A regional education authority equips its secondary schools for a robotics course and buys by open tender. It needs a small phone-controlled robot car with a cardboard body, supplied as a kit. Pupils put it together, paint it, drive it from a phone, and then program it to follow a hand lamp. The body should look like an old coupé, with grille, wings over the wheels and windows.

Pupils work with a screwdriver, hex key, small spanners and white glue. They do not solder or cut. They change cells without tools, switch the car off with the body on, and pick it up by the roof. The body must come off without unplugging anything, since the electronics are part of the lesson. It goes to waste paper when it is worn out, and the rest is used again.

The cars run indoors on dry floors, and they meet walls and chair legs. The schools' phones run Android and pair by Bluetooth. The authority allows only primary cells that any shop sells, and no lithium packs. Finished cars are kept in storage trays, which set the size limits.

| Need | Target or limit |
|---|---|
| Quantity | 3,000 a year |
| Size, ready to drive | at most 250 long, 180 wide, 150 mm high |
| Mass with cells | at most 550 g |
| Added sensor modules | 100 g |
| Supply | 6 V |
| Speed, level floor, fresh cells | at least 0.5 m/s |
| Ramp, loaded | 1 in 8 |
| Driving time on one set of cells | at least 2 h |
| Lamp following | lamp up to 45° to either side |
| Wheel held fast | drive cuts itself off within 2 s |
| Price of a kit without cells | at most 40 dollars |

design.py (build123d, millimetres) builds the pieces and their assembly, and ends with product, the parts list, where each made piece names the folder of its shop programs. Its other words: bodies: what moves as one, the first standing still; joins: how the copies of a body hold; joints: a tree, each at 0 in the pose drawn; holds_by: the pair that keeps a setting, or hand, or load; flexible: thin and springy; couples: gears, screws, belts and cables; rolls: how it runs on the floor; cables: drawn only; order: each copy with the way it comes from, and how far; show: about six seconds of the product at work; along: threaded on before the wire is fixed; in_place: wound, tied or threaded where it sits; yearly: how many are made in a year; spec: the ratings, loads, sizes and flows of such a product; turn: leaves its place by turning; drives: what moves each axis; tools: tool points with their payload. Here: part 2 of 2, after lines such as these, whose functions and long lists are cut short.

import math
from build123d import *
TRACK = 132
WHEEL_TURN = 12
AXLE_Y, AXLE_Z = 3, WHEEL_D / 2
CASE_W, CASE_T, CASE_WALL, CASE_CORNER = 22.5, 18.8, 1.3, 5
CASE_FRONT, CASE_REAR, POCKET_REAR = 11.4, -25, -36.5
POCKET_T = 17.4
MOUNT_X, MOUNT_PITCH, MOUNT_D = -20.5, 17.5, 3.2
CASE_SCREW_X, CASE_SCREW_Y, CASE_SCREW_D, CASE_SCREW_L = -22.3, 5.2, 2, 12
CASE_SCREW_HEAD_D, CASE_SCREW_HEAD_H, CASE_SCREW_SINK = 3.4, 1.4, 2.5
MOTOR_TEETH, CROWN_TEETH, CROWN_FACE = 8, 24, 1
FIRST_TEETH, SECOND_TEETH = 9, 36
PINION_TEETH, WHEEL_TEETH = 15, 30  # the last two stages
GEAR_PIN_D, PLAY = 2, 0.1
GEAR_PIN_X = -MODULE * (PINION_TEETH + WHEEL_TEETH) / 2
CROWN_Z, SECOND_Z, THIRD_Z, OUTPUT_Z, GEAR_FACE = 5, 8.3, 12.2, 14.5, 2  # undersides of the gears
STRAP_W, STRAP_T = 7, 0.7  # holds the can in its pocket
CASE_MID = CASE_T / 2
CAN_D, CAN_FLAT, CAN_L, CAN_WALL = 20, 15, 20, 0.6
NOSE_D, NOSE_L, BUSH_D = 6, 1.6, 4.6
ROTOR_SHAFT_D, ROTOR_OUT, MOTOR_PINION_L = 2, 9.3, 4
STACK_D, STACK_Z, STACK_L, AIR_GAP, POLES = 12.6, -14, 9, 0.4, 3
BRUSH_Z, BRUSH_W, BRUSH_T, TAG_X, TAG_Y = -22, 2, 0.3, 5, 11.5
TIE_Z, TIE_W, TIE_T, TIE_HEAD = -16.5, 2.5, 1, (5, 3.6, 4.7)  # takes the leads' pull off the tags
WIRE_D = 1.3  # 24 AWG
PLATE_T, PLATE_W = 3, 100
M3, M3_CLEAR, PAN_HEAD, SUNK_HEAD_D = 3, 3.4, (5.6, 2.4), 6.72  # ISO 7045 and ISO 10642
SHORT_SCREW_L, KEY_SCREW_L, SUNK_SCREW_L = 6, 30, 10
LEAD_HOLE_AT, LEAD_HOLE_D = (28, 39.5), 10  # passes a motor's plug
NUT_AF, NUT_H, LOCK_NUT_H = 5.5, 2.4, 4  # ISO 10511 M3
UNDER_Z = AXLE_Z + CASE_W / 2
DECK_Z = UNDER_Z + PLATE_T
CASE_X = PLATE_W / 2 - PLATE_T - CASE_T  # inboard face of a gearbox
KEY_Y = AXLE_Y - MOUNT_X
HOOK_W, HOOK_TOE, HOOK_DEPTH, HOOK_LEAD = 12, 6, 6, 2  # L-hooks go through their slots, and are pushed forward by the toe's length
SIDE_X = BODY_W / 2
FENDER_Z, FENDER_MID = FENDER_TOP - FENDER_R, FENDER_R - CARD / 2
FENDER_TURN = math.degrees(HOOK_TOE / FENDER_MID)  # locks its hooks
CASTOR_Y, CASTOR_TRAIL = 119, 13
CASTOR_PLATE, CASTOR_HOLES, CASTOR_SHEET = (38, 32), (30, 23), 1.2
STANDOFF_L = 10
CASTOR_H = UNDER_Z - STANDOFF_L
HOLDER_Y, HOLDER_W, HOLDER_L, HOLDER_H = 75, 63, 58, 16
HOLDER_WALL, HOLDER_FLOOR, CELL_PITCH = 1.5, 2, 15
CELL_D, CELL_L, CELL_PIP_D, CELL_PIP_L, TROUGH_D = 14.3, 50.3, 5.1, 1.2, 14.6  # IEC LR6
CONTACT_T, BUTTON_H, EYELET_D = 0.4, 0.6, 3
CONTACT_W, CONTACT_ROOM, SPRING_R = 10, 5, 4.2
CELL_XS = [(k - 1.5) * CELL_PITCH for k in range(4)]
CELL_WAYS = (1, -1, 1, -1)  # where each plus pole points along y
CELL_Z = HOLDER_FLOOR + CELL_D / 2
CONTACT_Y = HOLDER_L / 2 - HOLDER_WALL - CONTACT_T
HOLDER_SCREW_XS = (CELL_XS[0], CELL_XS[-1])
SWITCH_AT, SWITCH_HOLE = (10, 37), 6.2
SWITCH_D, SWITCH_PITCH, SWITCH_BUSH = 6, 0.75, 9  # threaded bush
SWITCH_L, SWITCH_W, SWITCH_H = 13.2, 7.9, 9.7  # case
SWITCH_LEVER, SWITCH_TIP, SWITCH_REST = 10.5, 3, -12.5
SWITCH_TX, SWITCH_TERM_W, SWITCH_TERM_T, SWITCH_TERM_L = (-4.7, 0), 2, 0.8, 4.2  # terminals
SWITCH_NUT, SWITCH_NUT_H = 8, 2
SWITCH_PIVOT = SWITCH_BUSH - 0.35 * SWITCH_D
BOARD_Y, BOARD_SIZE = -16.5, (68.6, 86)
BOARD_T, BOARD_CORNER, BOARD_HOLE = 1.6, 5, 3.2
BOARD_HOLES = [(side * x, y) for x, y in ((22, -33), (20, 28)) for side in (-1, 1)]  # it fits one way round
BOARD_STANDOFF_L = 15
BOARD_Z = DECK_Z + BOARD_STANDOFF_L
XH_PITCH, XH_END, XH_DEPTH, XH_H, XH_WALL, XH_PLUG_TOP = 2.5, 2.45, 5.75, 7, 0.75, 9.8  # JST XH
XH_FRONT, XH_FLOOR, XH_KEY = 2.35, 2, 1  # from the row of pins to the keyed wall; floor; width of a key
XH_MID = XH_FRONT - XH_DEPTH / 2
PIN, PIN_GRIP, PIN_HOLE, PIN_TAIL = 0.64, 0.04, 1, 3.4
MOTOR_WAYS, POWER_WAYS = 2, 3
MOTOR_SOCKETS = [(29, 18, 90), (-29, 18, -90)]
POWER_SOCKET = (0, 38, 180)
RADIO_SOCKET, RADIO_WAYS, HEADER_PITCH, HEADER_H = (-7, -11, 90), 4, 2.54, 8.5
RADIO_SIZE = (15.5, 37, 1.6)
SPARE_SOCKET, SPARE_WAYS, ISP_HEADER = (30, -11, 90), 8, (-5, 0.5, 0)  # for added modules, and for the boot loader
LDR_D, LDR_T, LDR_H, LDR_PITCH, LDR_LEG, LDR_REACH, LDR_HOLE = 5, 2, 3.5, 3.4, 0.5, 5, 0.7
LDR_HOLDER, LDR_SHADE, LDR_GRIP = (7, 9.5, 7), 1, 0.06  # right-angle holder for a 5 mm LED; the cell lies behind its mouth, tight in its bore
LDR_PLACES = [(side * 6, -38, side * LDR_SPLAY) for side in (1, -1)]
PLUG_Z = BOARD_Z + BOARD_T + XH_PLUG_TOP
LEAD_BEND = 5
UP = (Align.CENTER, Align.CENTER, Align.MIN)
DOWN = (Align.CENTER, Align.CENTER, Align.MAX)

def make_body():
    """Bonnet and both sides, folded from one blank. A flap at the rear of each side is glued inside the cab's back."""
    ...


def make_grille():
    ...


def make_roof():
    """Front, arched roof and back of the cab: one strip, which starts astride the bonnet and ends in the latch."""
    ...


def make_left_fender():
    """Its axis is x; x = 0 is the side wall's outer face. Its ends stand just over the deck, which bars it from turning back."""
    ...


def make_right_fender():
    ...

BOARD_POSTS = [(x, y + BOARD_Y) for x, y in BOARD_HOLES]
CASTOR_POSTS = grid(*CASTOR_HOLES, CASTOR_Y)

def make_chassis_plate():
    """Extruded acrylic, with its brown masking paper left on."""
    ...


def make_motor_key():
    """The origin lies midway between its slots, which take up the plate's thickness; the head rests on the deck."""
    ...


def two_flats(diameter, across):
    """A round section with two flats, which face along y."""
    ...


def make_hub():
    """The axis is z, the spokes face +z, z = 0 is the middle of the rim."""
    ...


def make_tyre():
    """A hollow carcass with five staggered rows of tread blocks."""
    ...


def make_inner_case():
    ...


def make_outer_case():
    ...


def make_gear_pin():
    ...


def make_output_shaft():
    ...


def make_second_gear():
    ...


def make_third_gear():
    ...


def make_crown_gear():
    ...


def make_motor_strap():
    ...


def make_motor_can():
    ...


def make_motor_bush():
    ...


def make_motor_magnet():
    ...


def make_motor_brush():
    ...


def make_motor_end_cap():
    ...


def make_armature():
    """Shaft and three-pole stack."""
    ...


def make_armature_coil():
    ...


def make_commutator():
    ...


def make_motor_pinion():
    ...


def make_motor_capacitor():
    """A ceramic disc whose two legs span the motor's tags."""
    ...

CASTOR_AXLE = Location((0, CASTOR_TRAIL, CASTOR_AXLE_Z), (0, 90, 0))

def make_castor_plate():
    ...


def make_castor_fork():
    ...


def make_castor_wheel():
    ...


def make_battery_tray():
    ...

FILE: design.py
def make_battery_contacts():
    """Three links put the cells in series; both end plates are riveted through the wall at +y."""
    fitted = 2 * CONTACT_Y - BUTTON_H - CELL_L
    coil = Helix(pitch=fitted / 3, height=fitted, radius=SPRING_R, cone_angle=-30)
    with BuildPart() as spring:
        with BuildSketch(Plane(coil @ 0, z_dir=coil % 0)):
            Circle(CONTACT_T * 0.75)
        sweep(path=coil, is_frenet=True)
    with BuildPart() as contacts:
        for end, cells in ((-1, CELL_XS[:2]), (-1, CELL_XS[2:]), (1, CELL_XS[:1]), (1, CELL_XS[1:3]), (1, CELL_XS[3:])):
            with Locations((sum(cells) / len(cells), end * (CONTACT_Y + CONTACT_T / 2), CELL_Z)):
                Box(cells[-1] - cells[0] + CONTACT_W, CONTACT_T, CONTACT_W)
        for x, way in zip(CELL_XS, CELL_WAYS):
            with Locations(Location((x, way * CONTACT_Y, CELL_Z), (90 * way, 0, 0))):
                Cylinder(CELL_PIP_D / 2, BUTTON_H, align=UP)
            with Locations(Location((x, -way * CONTACT_Y, CELL_Z), (-90 * way, 0, 0))):
                add(spring.part)
        with Locations(*[Location((x, CONTACT_Y, CELL_Z), (-90, 0, 0)) for x in HOLDER_SCREW_XS]):
            Cylinder(EYELET_D / 2, CONTACT_T + HOLDER_WALL, align=UP)
    return contacts.part


def make_cell():
    with BuildPart() as cell:
        Cylinder(CELL_D / 2, CELL_L - CELL_PIP_L, align=UP)
        fillet(cell.edges().filter_by(GeomType.CIRCLE), 0.4)
        Cylinder(CELL_PIP_D / 2, CELL_L, align=UP)
    return cell.part


def make_switch_bush():
    with BuildPart() as bush:
        with Locations((0, 0, -0.3)):
            Box(SWITCH_L, SWITCH_W, 0.6)  # steel cover over the case
        with Locations((0, 0, SWITCH_BUSH / 2)):
            Cylinder(SWITCH_D / 2, SWITCH_BUSH)
        chamfer(bush.edges().group_by(Axis.Z)[-1], 0.07 * SWITCH_D)
        with Locations((SWITCH_D / 2, 0, SWITCH_BUSH / 2 + 0.5)):
            Box(0.15 * SWITCH_D, 0.16 * SWITCH_D, SWITCH_BUSH, mode=Mode.SUBTRACT)  # keyway
        with Locations((0, 0, SWITCH_PIVOT - 0.4 * SWITCH_D)):
            Cylinder(0.36 * SWITCH_D + 0.05, SWITCH_BUSH, align=UP, mode=Mode.SUBTRACT)
    return bush.part


def make_switch_case():
    with BuildPart() as case:
        with Locations((0, 0, -SWITCH_H / 2 - 0.3)):
            Box(SWITCH_L - 0.4, SWITCH_W - 0.4, SWITCH_H - 0.6)
        chamfer(case.edges().group_by(Axis.Z)[0], 0.04 * SWITCH_L)
    return case.part


def make_switch_lever():
    reach = SWITCH_BUSH - SWITCH_PIVOT + SWITCH_LEVER - SWITCH_TIP / 2
    with BuildPart() as lever:
        with Locations(Location((0, 0, SWITCH_PIVOT), (0, SWITCH_REST, 0))):
            Sphere(0.36 * SWITCH_D)  # turns in the bush
            Cone(0.17 * SWITCH_D, SWITCH_TIP / 2, reach, align=UP)
            with Locations((0, 0, reach)):
                Sphere(SWITCH_TIP / 2)
    return lever.part


def make_switch_terminals():
    with BuildPart() as terminals:
        with Locations(*[(x, 0, -SWITCH_H - SWITCH_TERM_L / 2) for x in SWITCH_TX]):
            Box(SWITCH_TERM_T, SWITCH_TERM_W, SWITCH_TERM_L)
        with Locations(*[Location((x, 0, -SWITCH_H - 0.65 * SWITCH_TERM_L), (0, 90, 0)) for x in SWITCH_TX]):
            Cylinder(0.55 + 0.04 * SWITCH_TERM_W, 2 * SWITCH_TERM_T, mode=Mode.SUBTRACT)
    return terminals.part


def make_switch_nut():
    r, c, rise = SWITCH_D / 2, 0.2 * SWITCH_PITCH, 0.052 * SWITCH_NUT
    with BuildPart() as nut:
        with BuildSketch(Plane.XZ):
            with BuildLine():
                Polyline((r + c, 0), (0.58 * SWITCH_NUT, 0), (0.58 * SWITCH_NUT, SWITCH_NUT_H - rise), (0.49 * SWITCH_NUT, SWITCH_NUT_H), (r + c, SWITCH_NUT_H), (r, SWITCH_NUT_H - c), (r, c), close=True)
            make_face()
        revolve(axis=Axis.Z)
        with BuildSketch():
            RegularPolygon(SWITCH_NUT / 2, 6, major_radius=False)
        extrude(amount=SWITCH_NUT_H, mode=Mode.INTERSECT)
    return nut.part


def make_cable_tie():
    """Drawn tight round the motor's can, its strap and its two leads; the axis is the motor's."""
    corner, strap = (math.sqrt(CAN_D**2 - CAN_FLAT**2) / 2, CAN_FLAT / 2), (STRAP_W / 2, POCKET_T / 2 + STRAP_T)
    over_lead = (TAG_X + WIRE_D / 2, -CAN_FLAT / 2 - WIRE_D + PLAY)
    with BuildPart() as tie:
        with BuildSketch() as band:
            with BuildLine():
                Polyline((0, strap[1]), strap, corner)
                RadiusArc(corner, (corner[0], -corner[1]), CAN_D / 2)
                Polyline((corner[0], -corner[1]), over_lead, (strap[0], -strap[1]), (0, -strap[1]))
                mirror(about=Plane.YZ)
            bundle = make_face()
            offset(amount=TIE_T)
            add(bundle, mode=Mode.SUBTRACT)
        extrude(band.sketch, amount=TIE_W / 2, both=True)
        with Locations((0, -strap[1] - (TIE_T + TIE_HEAD[1]) / 2, 0)):
            Box(*TIE_HEAD)
    return tie.part


# ---------------------------------------------------------------- board and what is plugged into it


def row(ways, pitch=XH_PITCH):
    return [((k - (ways - 1) / 2) * pitch, 0) for k in range(ways)]


def seat(place):
    """On top of the board, at (x, y, turn)."""
    return Location((*place[:2], BOARD_T), place[2])


def make_controller_board():
    x, y, turn = ISP_HEADER
    pins = [  # place, ways, pitch, hole
        (POWER_SOCKET, POWER_WAYS, XH_PITCH, PIN_HOLE), *[(place, MOTOR_WAYS, XH_PITCH, PIN_HOLE) for place in MOTOR_SOCKETS],
        (RADIO_SOCKET, RADIO_WAYS, HEADER_PITCH, PIN_HOLE), (SPARE_SOCKET, SPARE_WAYS, HEADER_PITCH, PIN_HOLE),
        *[((x, y + shift, turn), 3, HEADER_PITCH, PIN_HOLE) for shift, _ in row(2, HEADER_PITCH)],
        *[(place, 2, LDR_PITCH, LDR_HOLE) for place in LDR_PLACES],
    ]
    with BuildPart() as bare:
        with BuildSketch():
            RectangleRounded(*BOARD_SIZE, BOARD_CORNER)
            with Locations(*BOARD_HOLES):
                Circle(BOARD_HOLE / 2, mode=Mode.SUBTRACT)
            for place, ways, pitch, hole in pins:
                with Locations(Location(place[:2], place[2])):
                    with Locations(*row(ways, pitch)):
                        Circle(hole / 2, mode=Mode.SUBTRACT)
        extrude(amount=BOARD_T)
    return bare.part


def make_socket(ways):
    """JST XH header; the two slots in its +y wall key the plug."""
    span = (ways - 1) * XH_PITCH
    with BuildPart() as socket:
        with Locations((0, XH_MID, 0)):
            Box(span + 2 * XH_END, XH_DEPTH, XH_H, align=UP)
        with Locations((0, XH_MID, XH_FLOOR)):
            Box(span + 2 * (XH_END - XH_WALL), XH_DEPTH - 2 * XH_WALL, XH_H, align=UP, mode=Mode.SUBTRACT)
        with Locations((-span / 2, XH_FRONT, XH_FLOOR), (span / 2, XH_FRONT, XH_FLOOR)):
            Box(XH_KEY + PLAY, 3 * XH_WALL, XH_H, align=UP, mode=Mode.SUBTRACT)
        with Locations(*[(x, y, -PIN_TAIL) for x, y in row(ways)]):
            Box(PIN, PIN, PIN_TAIL + XH_H - 1, align=UP)
    return socket.part


def make_plug(ways):
    span = (ways - 1) * XH_PITCH
    with BuildPart() as plug:
        with Locations((0, XH_MID, XH_FLOOR)):
            Box(span + 2 * (XH_END - XH_WALL), XH_DEPTH - 2 * XH_WALL, XH_PLUG_TOP - XH_FLOOR, align=UP)
        with Locations((0, XH_MID, XH_PLUG_TOP)):  # grip
            Box(span + 2 * XH_END, XH_DEPTH - XH_WALL, 1, align=DOWN)
        with Locations(*[(side * span / 2, XH_FRONT - XH_WALL, XH_FLOOR) for side in (-1, 1)]):  # keys
            Box(XH_KEY, 2 * XH_WALL, XH_H - XH_FLOOR, align=UP)
        with Locations(*row(ways)):
            Box(PIN - PIN_GRIP, PIN, XH_H, align=UP, mode=Mode.SUBTRACT)
    return plug.part


def make_radio_socket():
    with BuildPart() as socket:
        Box(RADIO_WAYS * HEADER_PITCH, HEADER_PITCH, HEADER_H, align=UP)
        with Locations(*row(RADIO_WAYS, HEADER_PITCH)):
            Box(PIN, PIN, PIN_TAIL, align=DOWN)
            with Locations((0, 0, HEADER_H)):
                Box(PIN - PIN_GRIP, PIN, HEADER_H - 2, align=DOWN, mode=Mode.SUBTRACT)
    return socket.part


def make_radio_module():
    """z = 0 is the top of its socket; the aerial lies at the far end, toward -y."""
    width, length, thick = RADIO_SIZE
    with BuildPart() as radio:
        Box(RADIO_WAYS * HEADER_PITCH, HEADER_PITCH, HEADER_PITCH, align=UP)
        with Locations(*row(RADIO_WAYS, HEADER_PITCH)):
            Box(PIN, PIN, HEADER_H - 2.5, align=DOWN)
        with Locations((0, HEADER_PITCH - length / 2, HEADER_PITCH)):
            Box(width, length, thick, align=UP)
            with Locations((0, -4, thick)):  # radio board with its two chips
                Box(13, 27, 0.8, align=UP)
                with Locations((0, -2, 0), (0, 7, 0)):
                    Box(8, 6, 1.8, align=UP)
    return radio.part


def make_photoresistor():
    """Its legs stand in the board, whose top is z = 0, and are bent so that it looks along -y."""
    with BuildPart() as cell:
        with BuildSketch(Plane((0, -LDR_REACH, LDR_H), x_dir=(1, 0, 0), z_dir=(0, -1, 0))):
            add(two_flats(LDR_D, LDR_D - 0.7))
        extrude(amount=LDR_T)
        for x, _ in row(2, LDR_PITCH):
            with BuildLine() as leg:
                FilletPolyline((x, 0, -PIN_TAIL), (x, 0, LDR_H), (x, -LDR_REACH, LDR_H), radius=1.5)
            with BuildSketch(Plane.XY.offset(-PIN_TAIL)):
                with Locations((x, 0)):
                    Circle(LDR_LEG / 2)
            sweep(path=leg.line)
    return cell.part


def make_photoresistor_holder():
    """It stands on the board round the cell; the legs leave by two slits in its floor."""
    mouth = -LDR_REACH - LDR_T - LDR_SHADE
    with BuildPart() as holder:
        with Locations((0, mouth, 0)):
            Box(*LDR_HOLDER, align=(Align.CENTER, Align.MIN, Align.MIN))
        with BuildSketch(Plane.XZ.offset(-mouth)):
            with Locations((0, LDR_H)):
                Circle((LDR_D - LDR_GRIP) / 2)
        extrude(amount=-LDR_HOLDER[1], mode=Mode.SUBTRACT)
        chamfer(holder.edges().filter_by(GeomType.CIRCLE), 0.3)
        with Locations(*[(x, -LDR_HOLE, 0) for x, _ in row(2, LDR_PITCH)]):
            Box(LDR_HOLE, LDR_REACH, LDR_H, align=(Align.CENTER, Align.MIN, Align.MIN), mode=Mode.SUBTRACT)
    return holder.part


# ---------------------------------------------------------------- fasteners


def make_pan_screw(d, length, head_d, head_h):
    """Cross-recessed pan head; the shank points to -z."""
    with BuildPart() as screw:
        Cylinder(head_d / 2, head_h, align=UP)
        fillet(screw.edges().sort_by(Axis.Z)[-1], head_h / 2)
        Cylinder(d / 2, length, align=DOWN)
        chamfer(screw.edges().sort_by(Axis.Z)[0], d / 8)
        with Locations((0, 0, head_h)):
            Box(d, d / 4, head_h / 2, align=DOWN, mode=Mode.SUBTRACT)
            Box(d / 4, d, head_h / 2, align=DOWN, mode=Mode.SUBTRACT)
    return screw.part


def make_sunk_screw(length):
    """ISO 10642 M3; z = 0 is the top of the head."""
    with BuildPart() as screw:
        Cone(M3 / 2, SUNK_HEAD_D / 2, (SUNK_HEAD_D - M3) / 2, align=DOWN)
        Cylinder(M3 / 2, length, align=DOWN)
        with BuildSketch():
            RegularPolygon(1, 6, major_radius=False)
        extrude(amount=-1.2, mode=Mode.SUBTRACT)
    return screw.part


def make_hexagon(height):
    """An M3 standoff or the body of a nut, tapped right through; its flats face along x."""
    with BuildPart() as hexagon:
        Cylinder(0.59 * NUT_AF, height, align=UP)
        chamfer(hexagon.edges().filter_by(GeomType.CIRCLE), 0.08 * NUT_AF)
        with BuildSketch():
            RegularPolygon(NUT_AF / 2, 6, major_radius=False, rotation=30)
        extrude(amount=height, mode=Mode.INTERSECT)
        Hole(M3 / 2)
    return hexagon.part


def make_lock_nut():
    """ISO 10511 M3; it bears on z = 0."""
    with BuildPart() as nut:
        add(make_hexagon(NUT_H).rotate(Axis.Z, 30))
        Cylinder(NUT_AF / 2 - 0.15, LOCK_NUT_H, align=UP)
        fillet(nut.edges().sort_by(Axis.Z)[-1], 0.4)
        Hole(M3 / 2)
    return nut.part


# ---------------------------------------------------------------- places

SIDES = {"left": 1, "right": -1}
DECK = Pos(0, 0, DECK_Z)
FLIP = Rot(180, 0, 0)
GEARBOXES = [Location(Plane((side * CASE_X, AXLE_Y, AXLE_Z), x_dir=(0, -1, 0), z_dir=(side, 0, 0))) for side in SIDES.values()]
MOTORS = [box * Location(Plane((CASE_REAR, 0, CASE_MID), x_dir=(0, 1, 0), z_dir=(1, 0, 0))) for box in GEARBOXES]
SHAFTS = [box * Rot(0, 0, WHEEL_TURN * side) for box, side in zip(GEARBOXES, SIDES.values())]
WHEELS = [shaft * Pos(0, 0, TRACK / 2 - CASE_X) for shaft in SHAFTS]
KEYS = [Location(Plane((side * x, KEY_Y, AXLE_Z), x_dir=(0, side, 0), z_dir=(side, 0, 0))) for x in (CASE_X - PLATE_T, CASE_X + CASE_T) for side in SIDES.values()]
KEY_SCREWS = [box * Pos(MOUNT_X, end * MOUNT_PITCH / 2, 0) for box in GEARBOXES for end in (-1, 1)]
CASTOR = Pos(0, CASTOR_Y, CASTOR_H)
HOLDER = Location((0, HOLDER_Y, DECK_Z), 180)
SWITCH = Pos(*SWITCH_AT, DECK_Z) * Rot(0, 180, 0)
BOARD = Pos(0, BOARD_Y, BOARD_Z)
SOCKETS = {"Motor": (MOTOR_WAYS, [BOARD * seat(place) for place in MOTOR_SOCKETS]), "Power": (POWER_WAYS, [BOARD * seat(POWER_SOCKET)])}
RADIO = BOARD * seat(RADIO_SOCKET)

if __name__ == "__main__":
    key, hub, tyre, cell = make_motor_key(), make_hub(), make_tyre(), make_cell()
    photoresistor, photoresistor_holder = make_photoresistor(), make_photoresistor_holder()
    inner_case, outer_case, gear_pin, strap = make_inner_case(), make_outer_case(), make_gear_pin(), make_motor_strap()
    output_shaft, second_gear, third_gear, crown_gear = make_output_shaft(), make_second_gear(), make_third_gear(), make_crown_gear()
    can, bush, magnet, leaf, end_cap = make_motor_can(), make_motor_bush(), make_motor_magnet(), make_motor_brush(), make_motor_end_cap()
    armature, coil, commutator, pinion = make_armature(), make_armature_coil(), make_commutator(), make_motor_pinion()
    capacitor, case_screw = make_motor_capacitor(), make_pan_screw(CASE_SCREW_D, CASE_SCREW_L, CASE_SCREW_HEAD_D, CASE_SCREW_HEAD_H)
    screw, key_screw, sunk_screw = make_pan_screw(M3, SHORT_SCREW_L, *PAN_HEAD), make_pan_screw(M3, KEY_SCREW_L, *PAN_HEAD), make_sunk_screw(SUNK_SCREW_L)
    nut, standoff, board_standoff, tie = make_lock_nut(), make_hexagon(STANDOFF_L), make_hexagon(BOARD_STANDOFF_L), make_cable_tie()
    socket = {name: make_socket(ways) for name, (ways, _) in SOCKETS.items()}
    plug = {name: make_plug(ways) for name, (ways, _) in SOCKETS.items()}
    assembly = Compound(children=[
        Pos(0, 0, UNDER_Z) * make_chassis_plate(),  # Chassis plate-1
        DECK * make_body(),  # Body-1
        DECK * make_grille(),  # Grille-1
        DECK * make_roof(),  # Roof-1
        DECK * Pos(SIDE_X, 0, FENDER_Z) * make_left_fender(),  # Left fender-1
        DECK * Pos(-SIDE_X, 0, FENDER_Z) * make_right_fender(),  # Right fender-1
        *[place * hub for place in WHEELS],  # Hub
        *[place * tyre for place in WHEELS],  # Tyre
        *[place * key for place in KEYS],  # Motor key
        *[place * Pos(0, 0, CASE_T + PLATE_T) * key_screw for place in KEY_SCREWS],  # Key screw
        *[place * Location((0, 0, -PLATE_T), 90) * FLIP * nut for place in KEY_SCREWS],  # Nut
        *[box * inner_case for box in GEARBOXES],  # Gearbox inner case
        *[box * outer_case for box in GEARBOXES],  # Gearbox outer case
        *[box * Pos(CASE_SCREW_X, y, CASE_T - CASE_SCREW_SINK) * case_screw for box in GEARBOXES for y in (-CASE_SCREW_Y, CASE_SCREW_Y)],  # Gearbox screw
        *[box * Pos(GEAR_PIN_X, 0, CASE_MID) * gear_pin for box in GEARBOXES],  # Gear pin
        *[place * output_shaft for place in SHAFTS],  # Output shaft
        *[box * Pos(GEAR_PIN_X, 0, THIRD_Z) * Rot(0, 0, 180) * third_gear for box in GEARBOXES],  # Third gear
        *[box * Pos(0, 0, SECOND_Z) * second_gear for box in GEARBOXES],  # Second gear
        *[box * Pos(GEAR_PIN_X, 0, CROWN_Z) * Rot(0, 0, 180) * crown_gear for box in GEARBOXES],  # Crown gear
        *[box * Pos(0, 0, CASE_MID) * strap for box in GEARBOXES],  # Motor strap
        *[motor * can for motor in MOTORS],  # Motor can
        *[motor * Pos(0, 0, NOSE_L) * bush for motor in MOTORS],  # Motor bush
        *[motor * Rot(0, 0, turn) * magnet for motor in MOTORS for turn in (0, 180)],  # Motor magnet
        *[motor * end_cap for motor in MOTORS],  # Motor end cap
        *[motor * Pos(0, 0, BRUSH_Z) * Rot(0, turn, 0) * Pos(0, 0, -BRUSH_Z) * leaf for motor in MOTORS for turn in (0, 180)],  # Motor brush
        *[motor * armature for motor in MOTORS],  # Armature
        *[motor * Rot(0, 0, k * 360 / POLES) * coil for motor in MOTORS for k in range(POLES)],  # Armature coil
        *[motor * commutator for motor in MOTORS],  # Commutator
        *[motor * Pos(0, 0, ROTOR_OUT) * pinion for motor in MOTORS],  # Motor pinion
        *[motor * Pos(0, 1 - TAG_Y, BRUSH_Z) * capacitor for motor in MOTORS],  # Motor capacitor
        *[motor * Pos(0, 0, TIE_Z) * tie for motor in MOTORS],  # Cable tie
        CASTOR * make_castor_plate(),  # Castor plate-1
        CASTOR * make_castor_fork(),  # Castor fork-1
        CASTOR * CASTOR_AXLE * make_castor_wheel(),  # Castor wheel-1
        *[Pos(x, y, CASTOR_H) * standoff for x, y in CASTOR_POSTS],  # Standoff
        *[Pos(x, y, DECK_Z) * board_standoff for x, y in BOARD_POSTS],  # Controller standoff
        *[Pos(x, y, CASTOR_H - CASTOR_SHEET) * FLIP * screw for x, y in CASTOR_POSTS],  # Screw
        *[Pos(x, y, DECK_Z) * screw for x, y in CASTOR_POSTS],  # Screw
        *[Pos(x, y, UNDER_Z) * FLIP * screw for x, y in BOARD_POSTS],  # Screw
        *[Pos(x, y, BOARD_Z + BOARD_T) * screw for x, y in BOARD_POSTS],  # Screw
        HOLDER * make_battery_tray(),  # Battery tray-1
        HOLDER * make_battery_contacts(),  # Battery contacts-1
        *[HOLDER * Pos(x, way * (CONTACT_Y - BUTTON_H - CELL_L), CELL_Z) * Rot(-90 * way, 0, 0) * cell for x, way in zip(CELL_XS, CELL_WAYS)],  # AA cell
        *[HOLDER * Pos(x, 0, HOLDER_FLOOR) * sunk_screw for x in HOLDER_SCREW_XS],  # Holder screw
        *[HOLDER * Pos(x, 0, -PLATE_T) * FLIP * nut for x in HOLDER_SCREW_XS],  # Nut
        SWITCH * make_switch_bush(),  # Switch bush-1
        SWITCH * make_switch_case(),  # Switch case-1
        SWITCH * make_switch_lever(),  # Switch lever-1
        SWITCH * make_switch_terminals(),  # Switch terminals-1
        SWITCH * Pos(0, 0, PLATE_T) * make_switch_nut(),  # Switch nut-1
        BOARD * make_controller_board(),  # Controller board-1
        *[BOARD * seat(place) * photoresistor for place in LDR_PLACES],  # Photoresistor
        *[BOARD * seat(place) * photoresistor_holder for place in LDR_PLACES],  # Photoresistor holder
        RADIO * make_radio_socket(),  # Radio socket-1
        RADIO * Pos(0, 0, HEADER_H) * make_radio_module(),  # Radio module-1
        *[place * socket["Motor"] for place in SOCKETS["Motor"][1]],  # Motor socket
        *[place * plug["Motor"] for place in SOCKETS["Motor"][1]],  # Motor plug
        *[place * socket["Power"] for place in SOCKETS["Power"][1]],  # Power socket
        *[place * plug["Power"] for place in SOCKETS["Power"][1]],  # Power plug
    ])

# ---------------------------------------------------------------- product


def copies(name, first, last=None):
    return [f"{name}-{k}" for k in range(first, (last or first) + 1)]


def point(place, x=0, y=0, z=0):
    return [round(v, 2) for v in (place * Pos(x, y, z)).position]


def lead(d, finish, *stations):
    """A cable on the chassis through (point, direction) stations."""
    return {"d": d, "finish": finish, "through": [["chassis", [round(v, 2) for v in at], list(way)] for at, way in stations]}


def hop(start, end):
    """Stations of a lead that rises from one point, runs level, and comes down on another."""
    level = max(start[2], end[2])
    a, b, rise = Vector(*start[:2], level), Vector(*end[:2], level), Vector(0, 0, LEAD_BEND)
    way = (b - a).normalized()
    along = [round(v, 2) for v in way]
    stations = [(a, UPWARD), (a + way * LEAD_BEND + rise, along), (b - way * LEAD_BEND + rise, along), (b, DOWNWARD)]
    return [(start, UPWARD)] * (start[2] < level - 1) + stations + [(end, DOWNWARD)] * (end[2] < level - 1)


def terminals(name, k):
    """Where the wires enter a plug, from -x to +x and from front to rear."""
    ways, places = SOCKETS[name]
    return sorted(point(places[k], x, y, XH_PLUG_TOP) for x, y in row(ways))


def motor_leads(k, side):
    """From the two tags along the can and under its tie, up through the plate and over into the plug."""
    on_can = lambda z: sorted((point(MOTORS[k], x, -(CAN_FLAT + WIRE_D) / 2, z) for x in (-TAG_X, TAG_X)), key=lambda p: -p[2])
    leads = []
    for n, (tag, tied, pin, colour) in enumerate(zip(on_can(BRUSH_Z), on_can(TIE_Z), terminals("Motor", k), ("red", "black")[::side])):
        x, y = side * (LEAD_HOLE_AT[0] - 3), LEAD_HOLE_AT[1] - 2 * n
        past_case = [((x + side, y + 2, tied[2] + 2), (-side, -1, 1))] * n  # the lower lead
        leads.append(lead(WIRE_D, f"{colour} plastic", (tag, FORWARD), (tied, FORWARD), *past_case, ((x, y, UNDER_Z), UPWARD), *hop((x, y, PLUG_Z), pin)))
    return leads


def supply_leads():
    """Holder to switch, switch to the power plug, and the return from holder to plug: one harness, which lies wholly on the deck."""
    plus, minus = (point(HOLDER, x, HOLDER_L / 2, CELL_Z) for x in HOLDER_SCREW_XS)
    inlet, outlet = (point(SWITCH, x, 0, -SWITCH_H - SWITCH_TERM_L) for x in SWITCH_TX)
    ground, _, live = terminals("Power", 0)
    rising = lambda p: (p[0], p[1] - LEAD_BEND + 1, p[2] + LEAD_BEND)
    return [
        lead(WIRE_D, "red plastic", (plus, FORWARD), *hop(rising(plus), inlet)),
        lead(WIRE_D, "red plastic", *hop(outlet, live)),
        lead(WIRE_D, "black plastic", (minus, FORWARD), *hop(rising(minus), ground)),
    ]


UPWARD, DOWNWARD, FORWARD = (0, 0, 1), (0, 0, -1), (0, -1, 0)
KRAFT = "#c9a083 card"
GEAR_MOTOR = "TT gear motor, gearbox 1:48, 3-6 V, 200 rpm, shaft on both sides"
WHEEL_NAME = "TT motor wheel 65 x 25, five-spoke ABS hub with rubber tyre, socket 5.4 x 3.7"
CASTOR_NAME = "swivel castor, top plate 38 x 32, 25 x 13 plastic wheel, 10 kg"
HOLDER_NAME = "battery holder 4 x AA, 63 x 58 x 16, leads, 6 V"
SWITCH_NAME = "toggle switch M6, on-off, SPST, 3 A 250 V"
MOTOR_PARTS = {  # copies in one gear motor, material, finish, grams
    "Gearbox inner case": (1, "ABS", "#e6c414 plastic", 3.4), "Gearbox outer case": (1, "ABS", "#e6c414 plastic", 3.1),
    "Gearbox screw": (2, "steel", "zinc steel", 0.35), "Gear pin": (1, "steel", "steel", 0.4),
    "Output shaft": (1, "acetal (POM)", "white plastic", 1.6), "Third gear": (1, "acetal (POM)", "white plastic", 0.6),
    "Second gear": (1, "acetal (POM)", "white plastic", 0.7), "Crown gear": (1, "acetal (POM)", "white plastic", 0.5),
    "Motor strap": (1, "PC", "clear", 0.4), "Motor can": (1, "steel", "zinc steel", 6.3), "Motor bush": (1, "sintered bronze", "bronze", 0.2),
    "Motor magnet": (2, "ferrite", "dark grey", 1.8), "Motor end cap": (1, "PA6", "black plastic", 1.1), "Motor brush": (2, "phosphor bronze", "copper", 0.1),
    "Armature": (1, "steel", "steel", 4.8), "Armature coil": (3, "copper", "copper", 0.8), "Commutator": (1, "copper", "copper", 0.5),
    "Motor pinion": (1, "acetal (POM)", "white plastic", 0.1),
}
STAGES = [  # body, its gear, the gear that it meshes with, turns for one turn of that gear
    ("third gear", "Third gear", "Output shaft", -WHEEL_TEETH / PINION_TEETH),
    ("second gear", "Second gear", "Third gear", -WHEEL_TEETH / PINION_TEETH),
    ("crown gear", "Crown gear", "Second gear", -SECOND_TEETH / FIRST_TEETH),
    ("rotor", "Motor pinion", "Crown gear", -CROWN_TEETH / MOTOR_TEETH),
]


def thread(male, d, pitch, start, end):
    return {"male": male, "d": d, "pitch": pitch, "from": [0, 0, start], "to": [0, 0, end]}


def spacer(length, grams):
    return {"bought": f"hexagon standoff M3 x {length}, female-female, 5.5 across flats, brass", "material": "brass", "finish": "brass", "grams": grams,
            "threads": [thread(False, M3, 0.5, end, length / 2) for end in (0, length)]}


def gear_motor(n):
    return [copy for name, (count, *_) in MOTOR_PARTS.items() for copy in copies(name, count * (n - 1) + 1, count * n)]


def drive_train(n, name, side):
    """Bodies, joints and couples from one wheel back to its motor's rotor."""
    bodies = {f"{name} wheel": [f"Output shaft-{n}", f"Hub-{n}", f"Tyre-{n}"], **{f"{name} {body}": [f"{piece}-{n}"] for body, piece, *_ in STAGES}}
    bodies[f"{name} rotor"] += [f"Armature-{n}", f"Commutator-{n}", *copies("Armature coil", POLES * (n - 1) + 1, POLES * n)]
    on_shaft, on_pin = (point(GEARBOXES[n - 1], x, 0, CASE_MID) for x in (0, GEAR_PIN_X))
    axes = [(on_shaft, [1, 0, 0]), (on_pin, [1, 0, 0]), (on_shaft, [1, 0, 0]), (on_pin, [1, 0, 0]), (point(MOTORS[n - 1]), [0, -side, 0])]
    joints = [{"name": body, "type": "hinge", "on": "chassis", "moves": body, "at": at, "axis": axis} for body, (at, axis) in zip(bodies, axes)]
    couples = [{"follows": f"{name} {body}", "drive": drive, "ratio": ratio, "between": [f"{piece}-{n}", f"{mate}-{n}"]} for drive, (body, piece, mate, ratio) in zip(bodies, STAGES)]
    return bodies, joints, couples


TRAINS = [drive_train(n, name, side) for n, (name, side) in enumerate(SIDES.items(), 1)]
ABOVE, BELOW = list(UPWARD), list(DOWNWARD)
PLUGGED = [*copies("Motor socket", 1, 2), "Power socket-1"]
SOLDERED = [*PLUGGED, "Radio socket-1"]

product = {
    "name": "Phone-controlled cardboard robot car",
    "yearly": 3000,
    "pieces": {
        "Chassis plate": {"folder": "chassis_plate", "material": "acrylic", "finish": "#c29a7e plastic"},  # brown from its masking paper
        "Motor key": {"folder": "motor_key", "material": "acrylic", "finish": "clear"},
        "Body": {"folder": "body", "material": "card", "finish": KRAFT},
        "Grille": {"folder": "grille", "material": "card", "finish": KRAFT},
        "Roof": {"folder": "roof", "material": "card", "finish": KRAFT},
        "Left fender": {"folder": "left_fender", "material": "card", "finish": KRAFT},
        "Right fender": {"folder": "right_fender", "material": "card", "finish": KRAFT},
        "Controller board": {"folder": "controller_board", "material": "FR4", "finish": "blue"},
        "Hub": {"bought": WHEEL_NAME, "material": "ABS", "finish": "#e8d21e plastic", "grams": 13.5},
        "Tyre": {"bought": WHEEL_NAME, "material": "rubber NR", "finish": "black rubber", "grams": 15.5},
        **{name: {"bought": GEAR_MOTOR, "material": material, "finish": finish, "grams": grams} for name, (_, material, finish, grams) in MOTOR_PARTS.items()},
        "Motor capacitor": {"bought": "ceramic disc capacitor 100 nF 50 V", "material": "ceramic", "finish": "orange plastic", "grams": 0.1},
        "Castor plate": {"bought": CASTOR_NAME, "material": "steel", "finish": "zinc steel", "grams": 13},
        "Castor fork": {"bought": CASTOR_NAME, "material": "steel", "finish": "zinc steel", "grams": 13},
        "Castor wheel": {"bought": CASTOR_NAME, "material": "PP", "finish": "white plastic", "grams": 5},
        "Battery tray": {"bought": HOLDER_NAME, "material": "PP", "finish": "black plastic", "grams": 13},
        "Battery contacts": {"bought": HOLDER_NAME, "material": "spring steel, nickel plated", "finish": "nickel", "grams": 3, "flexible": True},
        "AA cell": {"bought": "CELL AA", "grams": 23},
        "Switch bush": {"bought": SWITCH_NAME, "material": "brass", "finish": "nickel", "grams": 2.1, "threads": [thread(True, SWITCH_D, SWITCH_PITCH, 0.5, SWITCH_BUSH)]},
        "Switch case": {"bought": SWITCH_NAME, "material": "thermoset plastic", "finish": "black plastic", "grams": 1.2},
        "Switch lever": {"bought": SWITCH_NAME, "material": "brass", "finish": "chrome", "grams": 0.9},
        "Switch terminals": {"bought": SWITCH_NAME, "material": "brass", "finish": "tinned", "grams": 0.12},
        "Switch nut": {"bought": "thin panel nut M6x0.75, hexagon 8, 2 thick, brass", "material": "brass", "finish": "nickel", "grams": 0.52, "threads": [thread(False, SWITCH_D, SWITCH_PITCH, 0, SWITCH_NUT_H)]},
        "Cable tie": {"bought": "cable tie 2.5 x 100, nylon, 80 N", "material": "pa66", "finish": "black plastic", "grams": 0.3, "flexible": True},
        "Photoresistor": {"bought": "photoresistor GL5528, 5 mm, 10 k at 10 lux", "material": "ceramic", "finish": "#c8764a plastic", "grams": 0.2},
        "Photoresistor holder": {"bought": "right-angle LED holder 5 mm, 7 x 9.5 x 7, black nylon", "material": "PA6", "finish": "black plastic", "grams": 0.3},
        "Radio module": {"bought": "Bluetooth serial module HC-06, 3.6-6 V, 30 mA, straight pins", "material": "FR4", "finish": "#1f4fa0 plastic", "grams": 3.5},
        "Radio socket": {"bought": "pin socket 1x4, 2.54 mm pitch, straight", "material": "PBT-GF30", "finish": "black plastic", "grams": 0.4},
        **{f"{name} socket": {"bought": f"JST XH header B{ways}B-XH-A, 3 A", "material": "PA6", "finish": "white plastic", "grams": round(0.15 * ways, 2)} for name, (ways, _) in SOCKETS.items()},
        **{f"{name} plug": {"bought": f"JST XH plug XHP-{ways} with crimp contacts, 3 A", "material": "PA6", "finish": "white plastic", "grams": round(0.12 * ways, 2)} for name, (ways, _) in SOCKETS.items()},
        "Standoff": spacer(STANDOFF_L, 1.76),
        "Controller standoff": spacer(BOARD_STANDOFF_L, 2.64),
        "Screw": {"bought": f"ISO7045 M3x{SHORT_SCREW_L}"},  # with a polyamide locking patch, as liquid thread lock crazes acrylic; 0.15 N m
        "Key screw": {"bought": f"ISO7045 M3x{KEY_SCREW_L}"},
        "Holder screw": {"bought": f"ISO10642 M3x{SUNK_SCREW_L}"},
        "Nut": {"bought": "ISO10511 M3"},
    },
    "bodies": {
        "chassis": ["Chassis plate-1"],
        **{name: members for bodies, _, _ in TRAINS for name, members in bodies.items()},
        "castor fork": ["Castor fork-1"], "castor wheel": ["Castor wheel-1"], "switch lever": ["Switch lever-1"],
    },

    "joins": [
        ["Grille-1", "Body-1", "glue"], ["Roof-1", "Body-1", "glue"],  # white PVA glue on the four flaps, and a bead inside the roof's seams
        ["Left fender-1", "Body-1", "glue"], ["Right fender-1", "Body-1", "glue"],  # the hooks carry them; glue along root and toes keeps the hooks home
        ["Roof-1", "Chassis plate-1", "snap"],  # the latch, which keeps the body's four hooks under the plate
        *[[f"Hub-{n}", f"Output shaft-{n}", "press"] for n in (1, 2)],
        *[[f"Motor capacitor-{(n + 1) // 2}", f"Motor brush-{n}", "solder"] for n in (1, 2, 3, 4)],
        *[[f"Cable tie-{n}", f"Motor can-{n}", "tie"] for n in (1, 2)],
        *[[cell, "Battery tray-1", "snap"] for cell in copies("AA cell", 1, 4)],
        *[[copy, "Controller board-1", "solder"] for copy in SOLDERED + copies("Photoresistor", 1, 2)],
        *[[f"Photoresistor holder-{n}", f"Photoresistor-{n}", "press"] for n in (1, 2)],
        *[[copy.replace("socket", "plug"), copy, "press"] for copy in PLUGGED],  # held by a friction lock, and pulled by hand
        ["Radio module-1", "Radio socket-1", "press"],  # held by the socket's spring contacts
    ],
    "joints": [
        *[joint for _, joints, _ in TRAINS for joint in joints],
        {"name": "castor swivel", "type": "hinge", "on": "chassis", "moves": "castor fork", "at": point(CASTOR), "axis": [0, 0, 1]},
        {"name": "castor wheel", "type": "hinge", "on": "castor fork", "moves": "castor wheel", "at": point(CASTOR * CASTOR_AXLE), "axis": [1, 0, 0]},
        {"name": "power", "type": "hinge", "on": "chassis", "moves": "switch lever", "at": point(SWITCH, z=SWITCH_PIVOT), "axis": [0, 1, 0], "range": [0, -2 * SWITCH_REST], "holds_by": ["Switch lever-1", "Switch bush-1"]},
    ],
    "couples": [couple for _, _, couples in TRAINS for couple in couples],
    # The gear motor's own figures on a stiff 6 V: 0.078 N m at stall, of which a quarter lasts, and 200 rpm free.
    # Through fresh cells, fuses and bridge a stalled motor gets 1.15 A, and gives about 0.058 N m until it is cut off
    "drives": [{"joint": f"{name} wheel", "by": [f"Motor can-{n}", f"Armature-{n}"], "rated": 0.02, "peak": 0.078, "speed": 1200} for n, name in enumerate(SIDES, 1)],
    "tools": [{"on": "Chassis plate-1", "at": [0, KEY_Y, DECK_Z], "payload_kg": 0.1}],  # added modules, spread over the deck: an estimate
    "rolls": {"along": [0, -1, 0], "wheels": [["left wheel", "Tyre-1"], ["right wheel", "Tyre-2"], ["castor wheel", "Castor wheel-1"]]},
    # Rails: VBAT, 6 V, laid out for 3 A (the cells give 2 A into two stalled motors), from four AA cells through the toggle switch, the power plug, a 1.5 A resettable fuse and a MOSFET against reversed cells.
    #        +5V, 0.1 A, from the board's step-up converter and low-dropout regulator (2.5 to 6.5 V in).
    # Left and right motor, 0.5 A lasting: bridges B and A of a DRV8411PWP (1.65 to 11 V, 0.4 ohm, 1.5 A lasting, 4 A peak), each by its red and black pair.
    #        A shunt in each bridge limits starts and reversals to 1.5 A, and is read on A6 or A7: the firmware stops a motor that takes over 0.7 A for a second.
    #        Should the firmware fail, a resettable fuse in each motor's lead (holds 0.5 A, trips by 1 A) cuts off the hottest stall, on fresh cells.
    # There is no brake, encoder or stop button: the toggle switch cuts both drives.
    "cables": [
        *supply_leads(),
        *[cable for k, side in enumerate(SIDES.values()) for cable in motor_leads(k, side)],
    ],
    "order": [  # the leads have no steps: they are soldered on the bench, and go in with their motor, or with holder and switch
        {"put": ["Chassis plate-1"]},
        {"put": copies("Motor key", 1, 2), "from": ABOVE, "travel": 35},
        *[step for n, side in enumerate(SIDES.values(), 1) for step in (
            {"group": f"gear motor {n}", "steps": [
                {"put": gear_motor(n)},
                {"put": [f"Motor capacitor-{n}"], "from": [-side, 0, 0], "travel": 10},
                {"put": [f"Cable tie-{n}"], "in_place": "tied"},
                {"put": [f"Motor key-{n + 2}"], "from": [side, 0, 0], "travel": 15},
                {"put": copies("Key screw", 2 * n - 1, 2 * n), "from": [side, 0, 0], "travel": 35},
            ]},
            {"put": [f"@gear motor {n}"], "from": [side, 0, 0], "travel": 45},  # it hangs by its key and by the screws in the inner key
            {"put": copies("Nut", 2 * n - 1, 2 * n), "path": [[-side * 6, 0, 0], [0, 0, -25]]},
        )],
        {"put": ["Battery tray-1", "Battery contacts-1"], "from": ABOVE, "travel": 20},
        {"put": [f"Switch {part}-1" for part in ("bush", "case", "lever", "terminals")], "path": [[0, 0, SWITCH_BUSH + 0.5], [-1.5, 0, 0], [0, 0, 15]]},
        {"put": ["Switch nut-1"], "path": [[0, 0, PLATE_T - SWITCH_BUSH - 0.5], [1.5, 0, 0], [0, 0, -15]]},
        {"put": copies("Holder screw", 1, 2), "from": ABOVE, "travel": 30},
        {"put": copies("Nut", 5, 6), "from": BELOW, "travel": 10},
        {"group": "castor", "steps": [
            {"put": ["Castor plate-1", "Castor fork-1", "Castor wheel-1"]},
            {"put": copies("Standoff", 1, 4), "from": ABOVE, "travel": 10},
            {"put": copies("Screw", 1, 4), "from": BELOW, "travel": 10},
        ]},
        {"put": ["@castor"], "from": BELOW, "travel": 20},
        {"put": copies("Screw", 5, 8), "from": ABOVE, "travel": 20},
        {"group": "board", "steps": [
            {"put": ["Controller board-1"]},
            {"put": SOLDERED, "from": ABOVE, "travel": 10},
            *[step for n, (_, _, turn) in enumerate(LDR_PLACES, 1) for step in (
                {"group": f"eye {n}", "steps": [{"put": [f"Photoresistor-{n}"]}, {"put": [f"Photoresistor holder-{n}"], "from": point(Rot(0, 0, turn), y=-100), "travel": 15}]},
                {"put": [f"@eye {n}"], "from": ABOVE, "travel": 10},
            )],
            {"put": copies("Controller standoff", 1, 4), "from": BELOW, "travel": 10},
            {"put": copies("Screw", 13, 16), "from": ABOVE, "travel": 20},
        ]},
        {"put": ["@board"], "from": ABOVE, "travel": 20},
        {"put": copies("Screw", 9, 12), "from": BELOW, "travel": 30},
        {"put": ["Radio module-1", *[copy.replace("socket", "plug") for copy in PLUGGED]], "from": ABOVE, "travel": 15},
        {"put": copies("AA cell", 1, 4), "from": ABOVE, "travel": 20},
        *[{"put": [f"Hub-{n}", f"Tyre-{n}"], "from": [side, 0, 0], "travel": 15} for n, side in enumerate(SIDES.values(), 1)],
        {"group": "shell", "steps": [
            {"put": ["Body-1"]},
            {"put": ["Grille-1"], "from": [0, -1, 0], "travel": 25},
            {"put": ["Roof-1"], "from": ABOVE, "travel": 90},  # folded and curled before
            *[{"put": [f"{name.title()} fender-1"], "turn": {"at": [0, 0, DECK_Z + FENDER_Z], "axis": [1, 0, 0], "angle": -FENDER_TURN}, "from": [side, 0, 0], "travel": 15} for name, side in SIDES.items()],
        ]},
        {"put": ["@shell"], "path": [[0, HOOK_TOE, 0], [0, 0, 50]]},
    ],
    "show": [
        {"move": {"power": -2 * SWITCH_REST}, "seconds": 0.5},
        {"move": {"roll": 400}, "seconds": 2},
        {"move": {"roll": 340, "castor swivel": 180}, "seconds": 0.7},
        {"move": {"roll": -60}, "seconds": 2},
        {"move": {"roll": 0, "castor swivel": 360}, "seconds": 0.7},
        {"move": {"power": 0}, "seconds": 0.5},
    ],
    "spec": {"grams": 490, "volts": 6, "size": [222, 159, 131]},
}
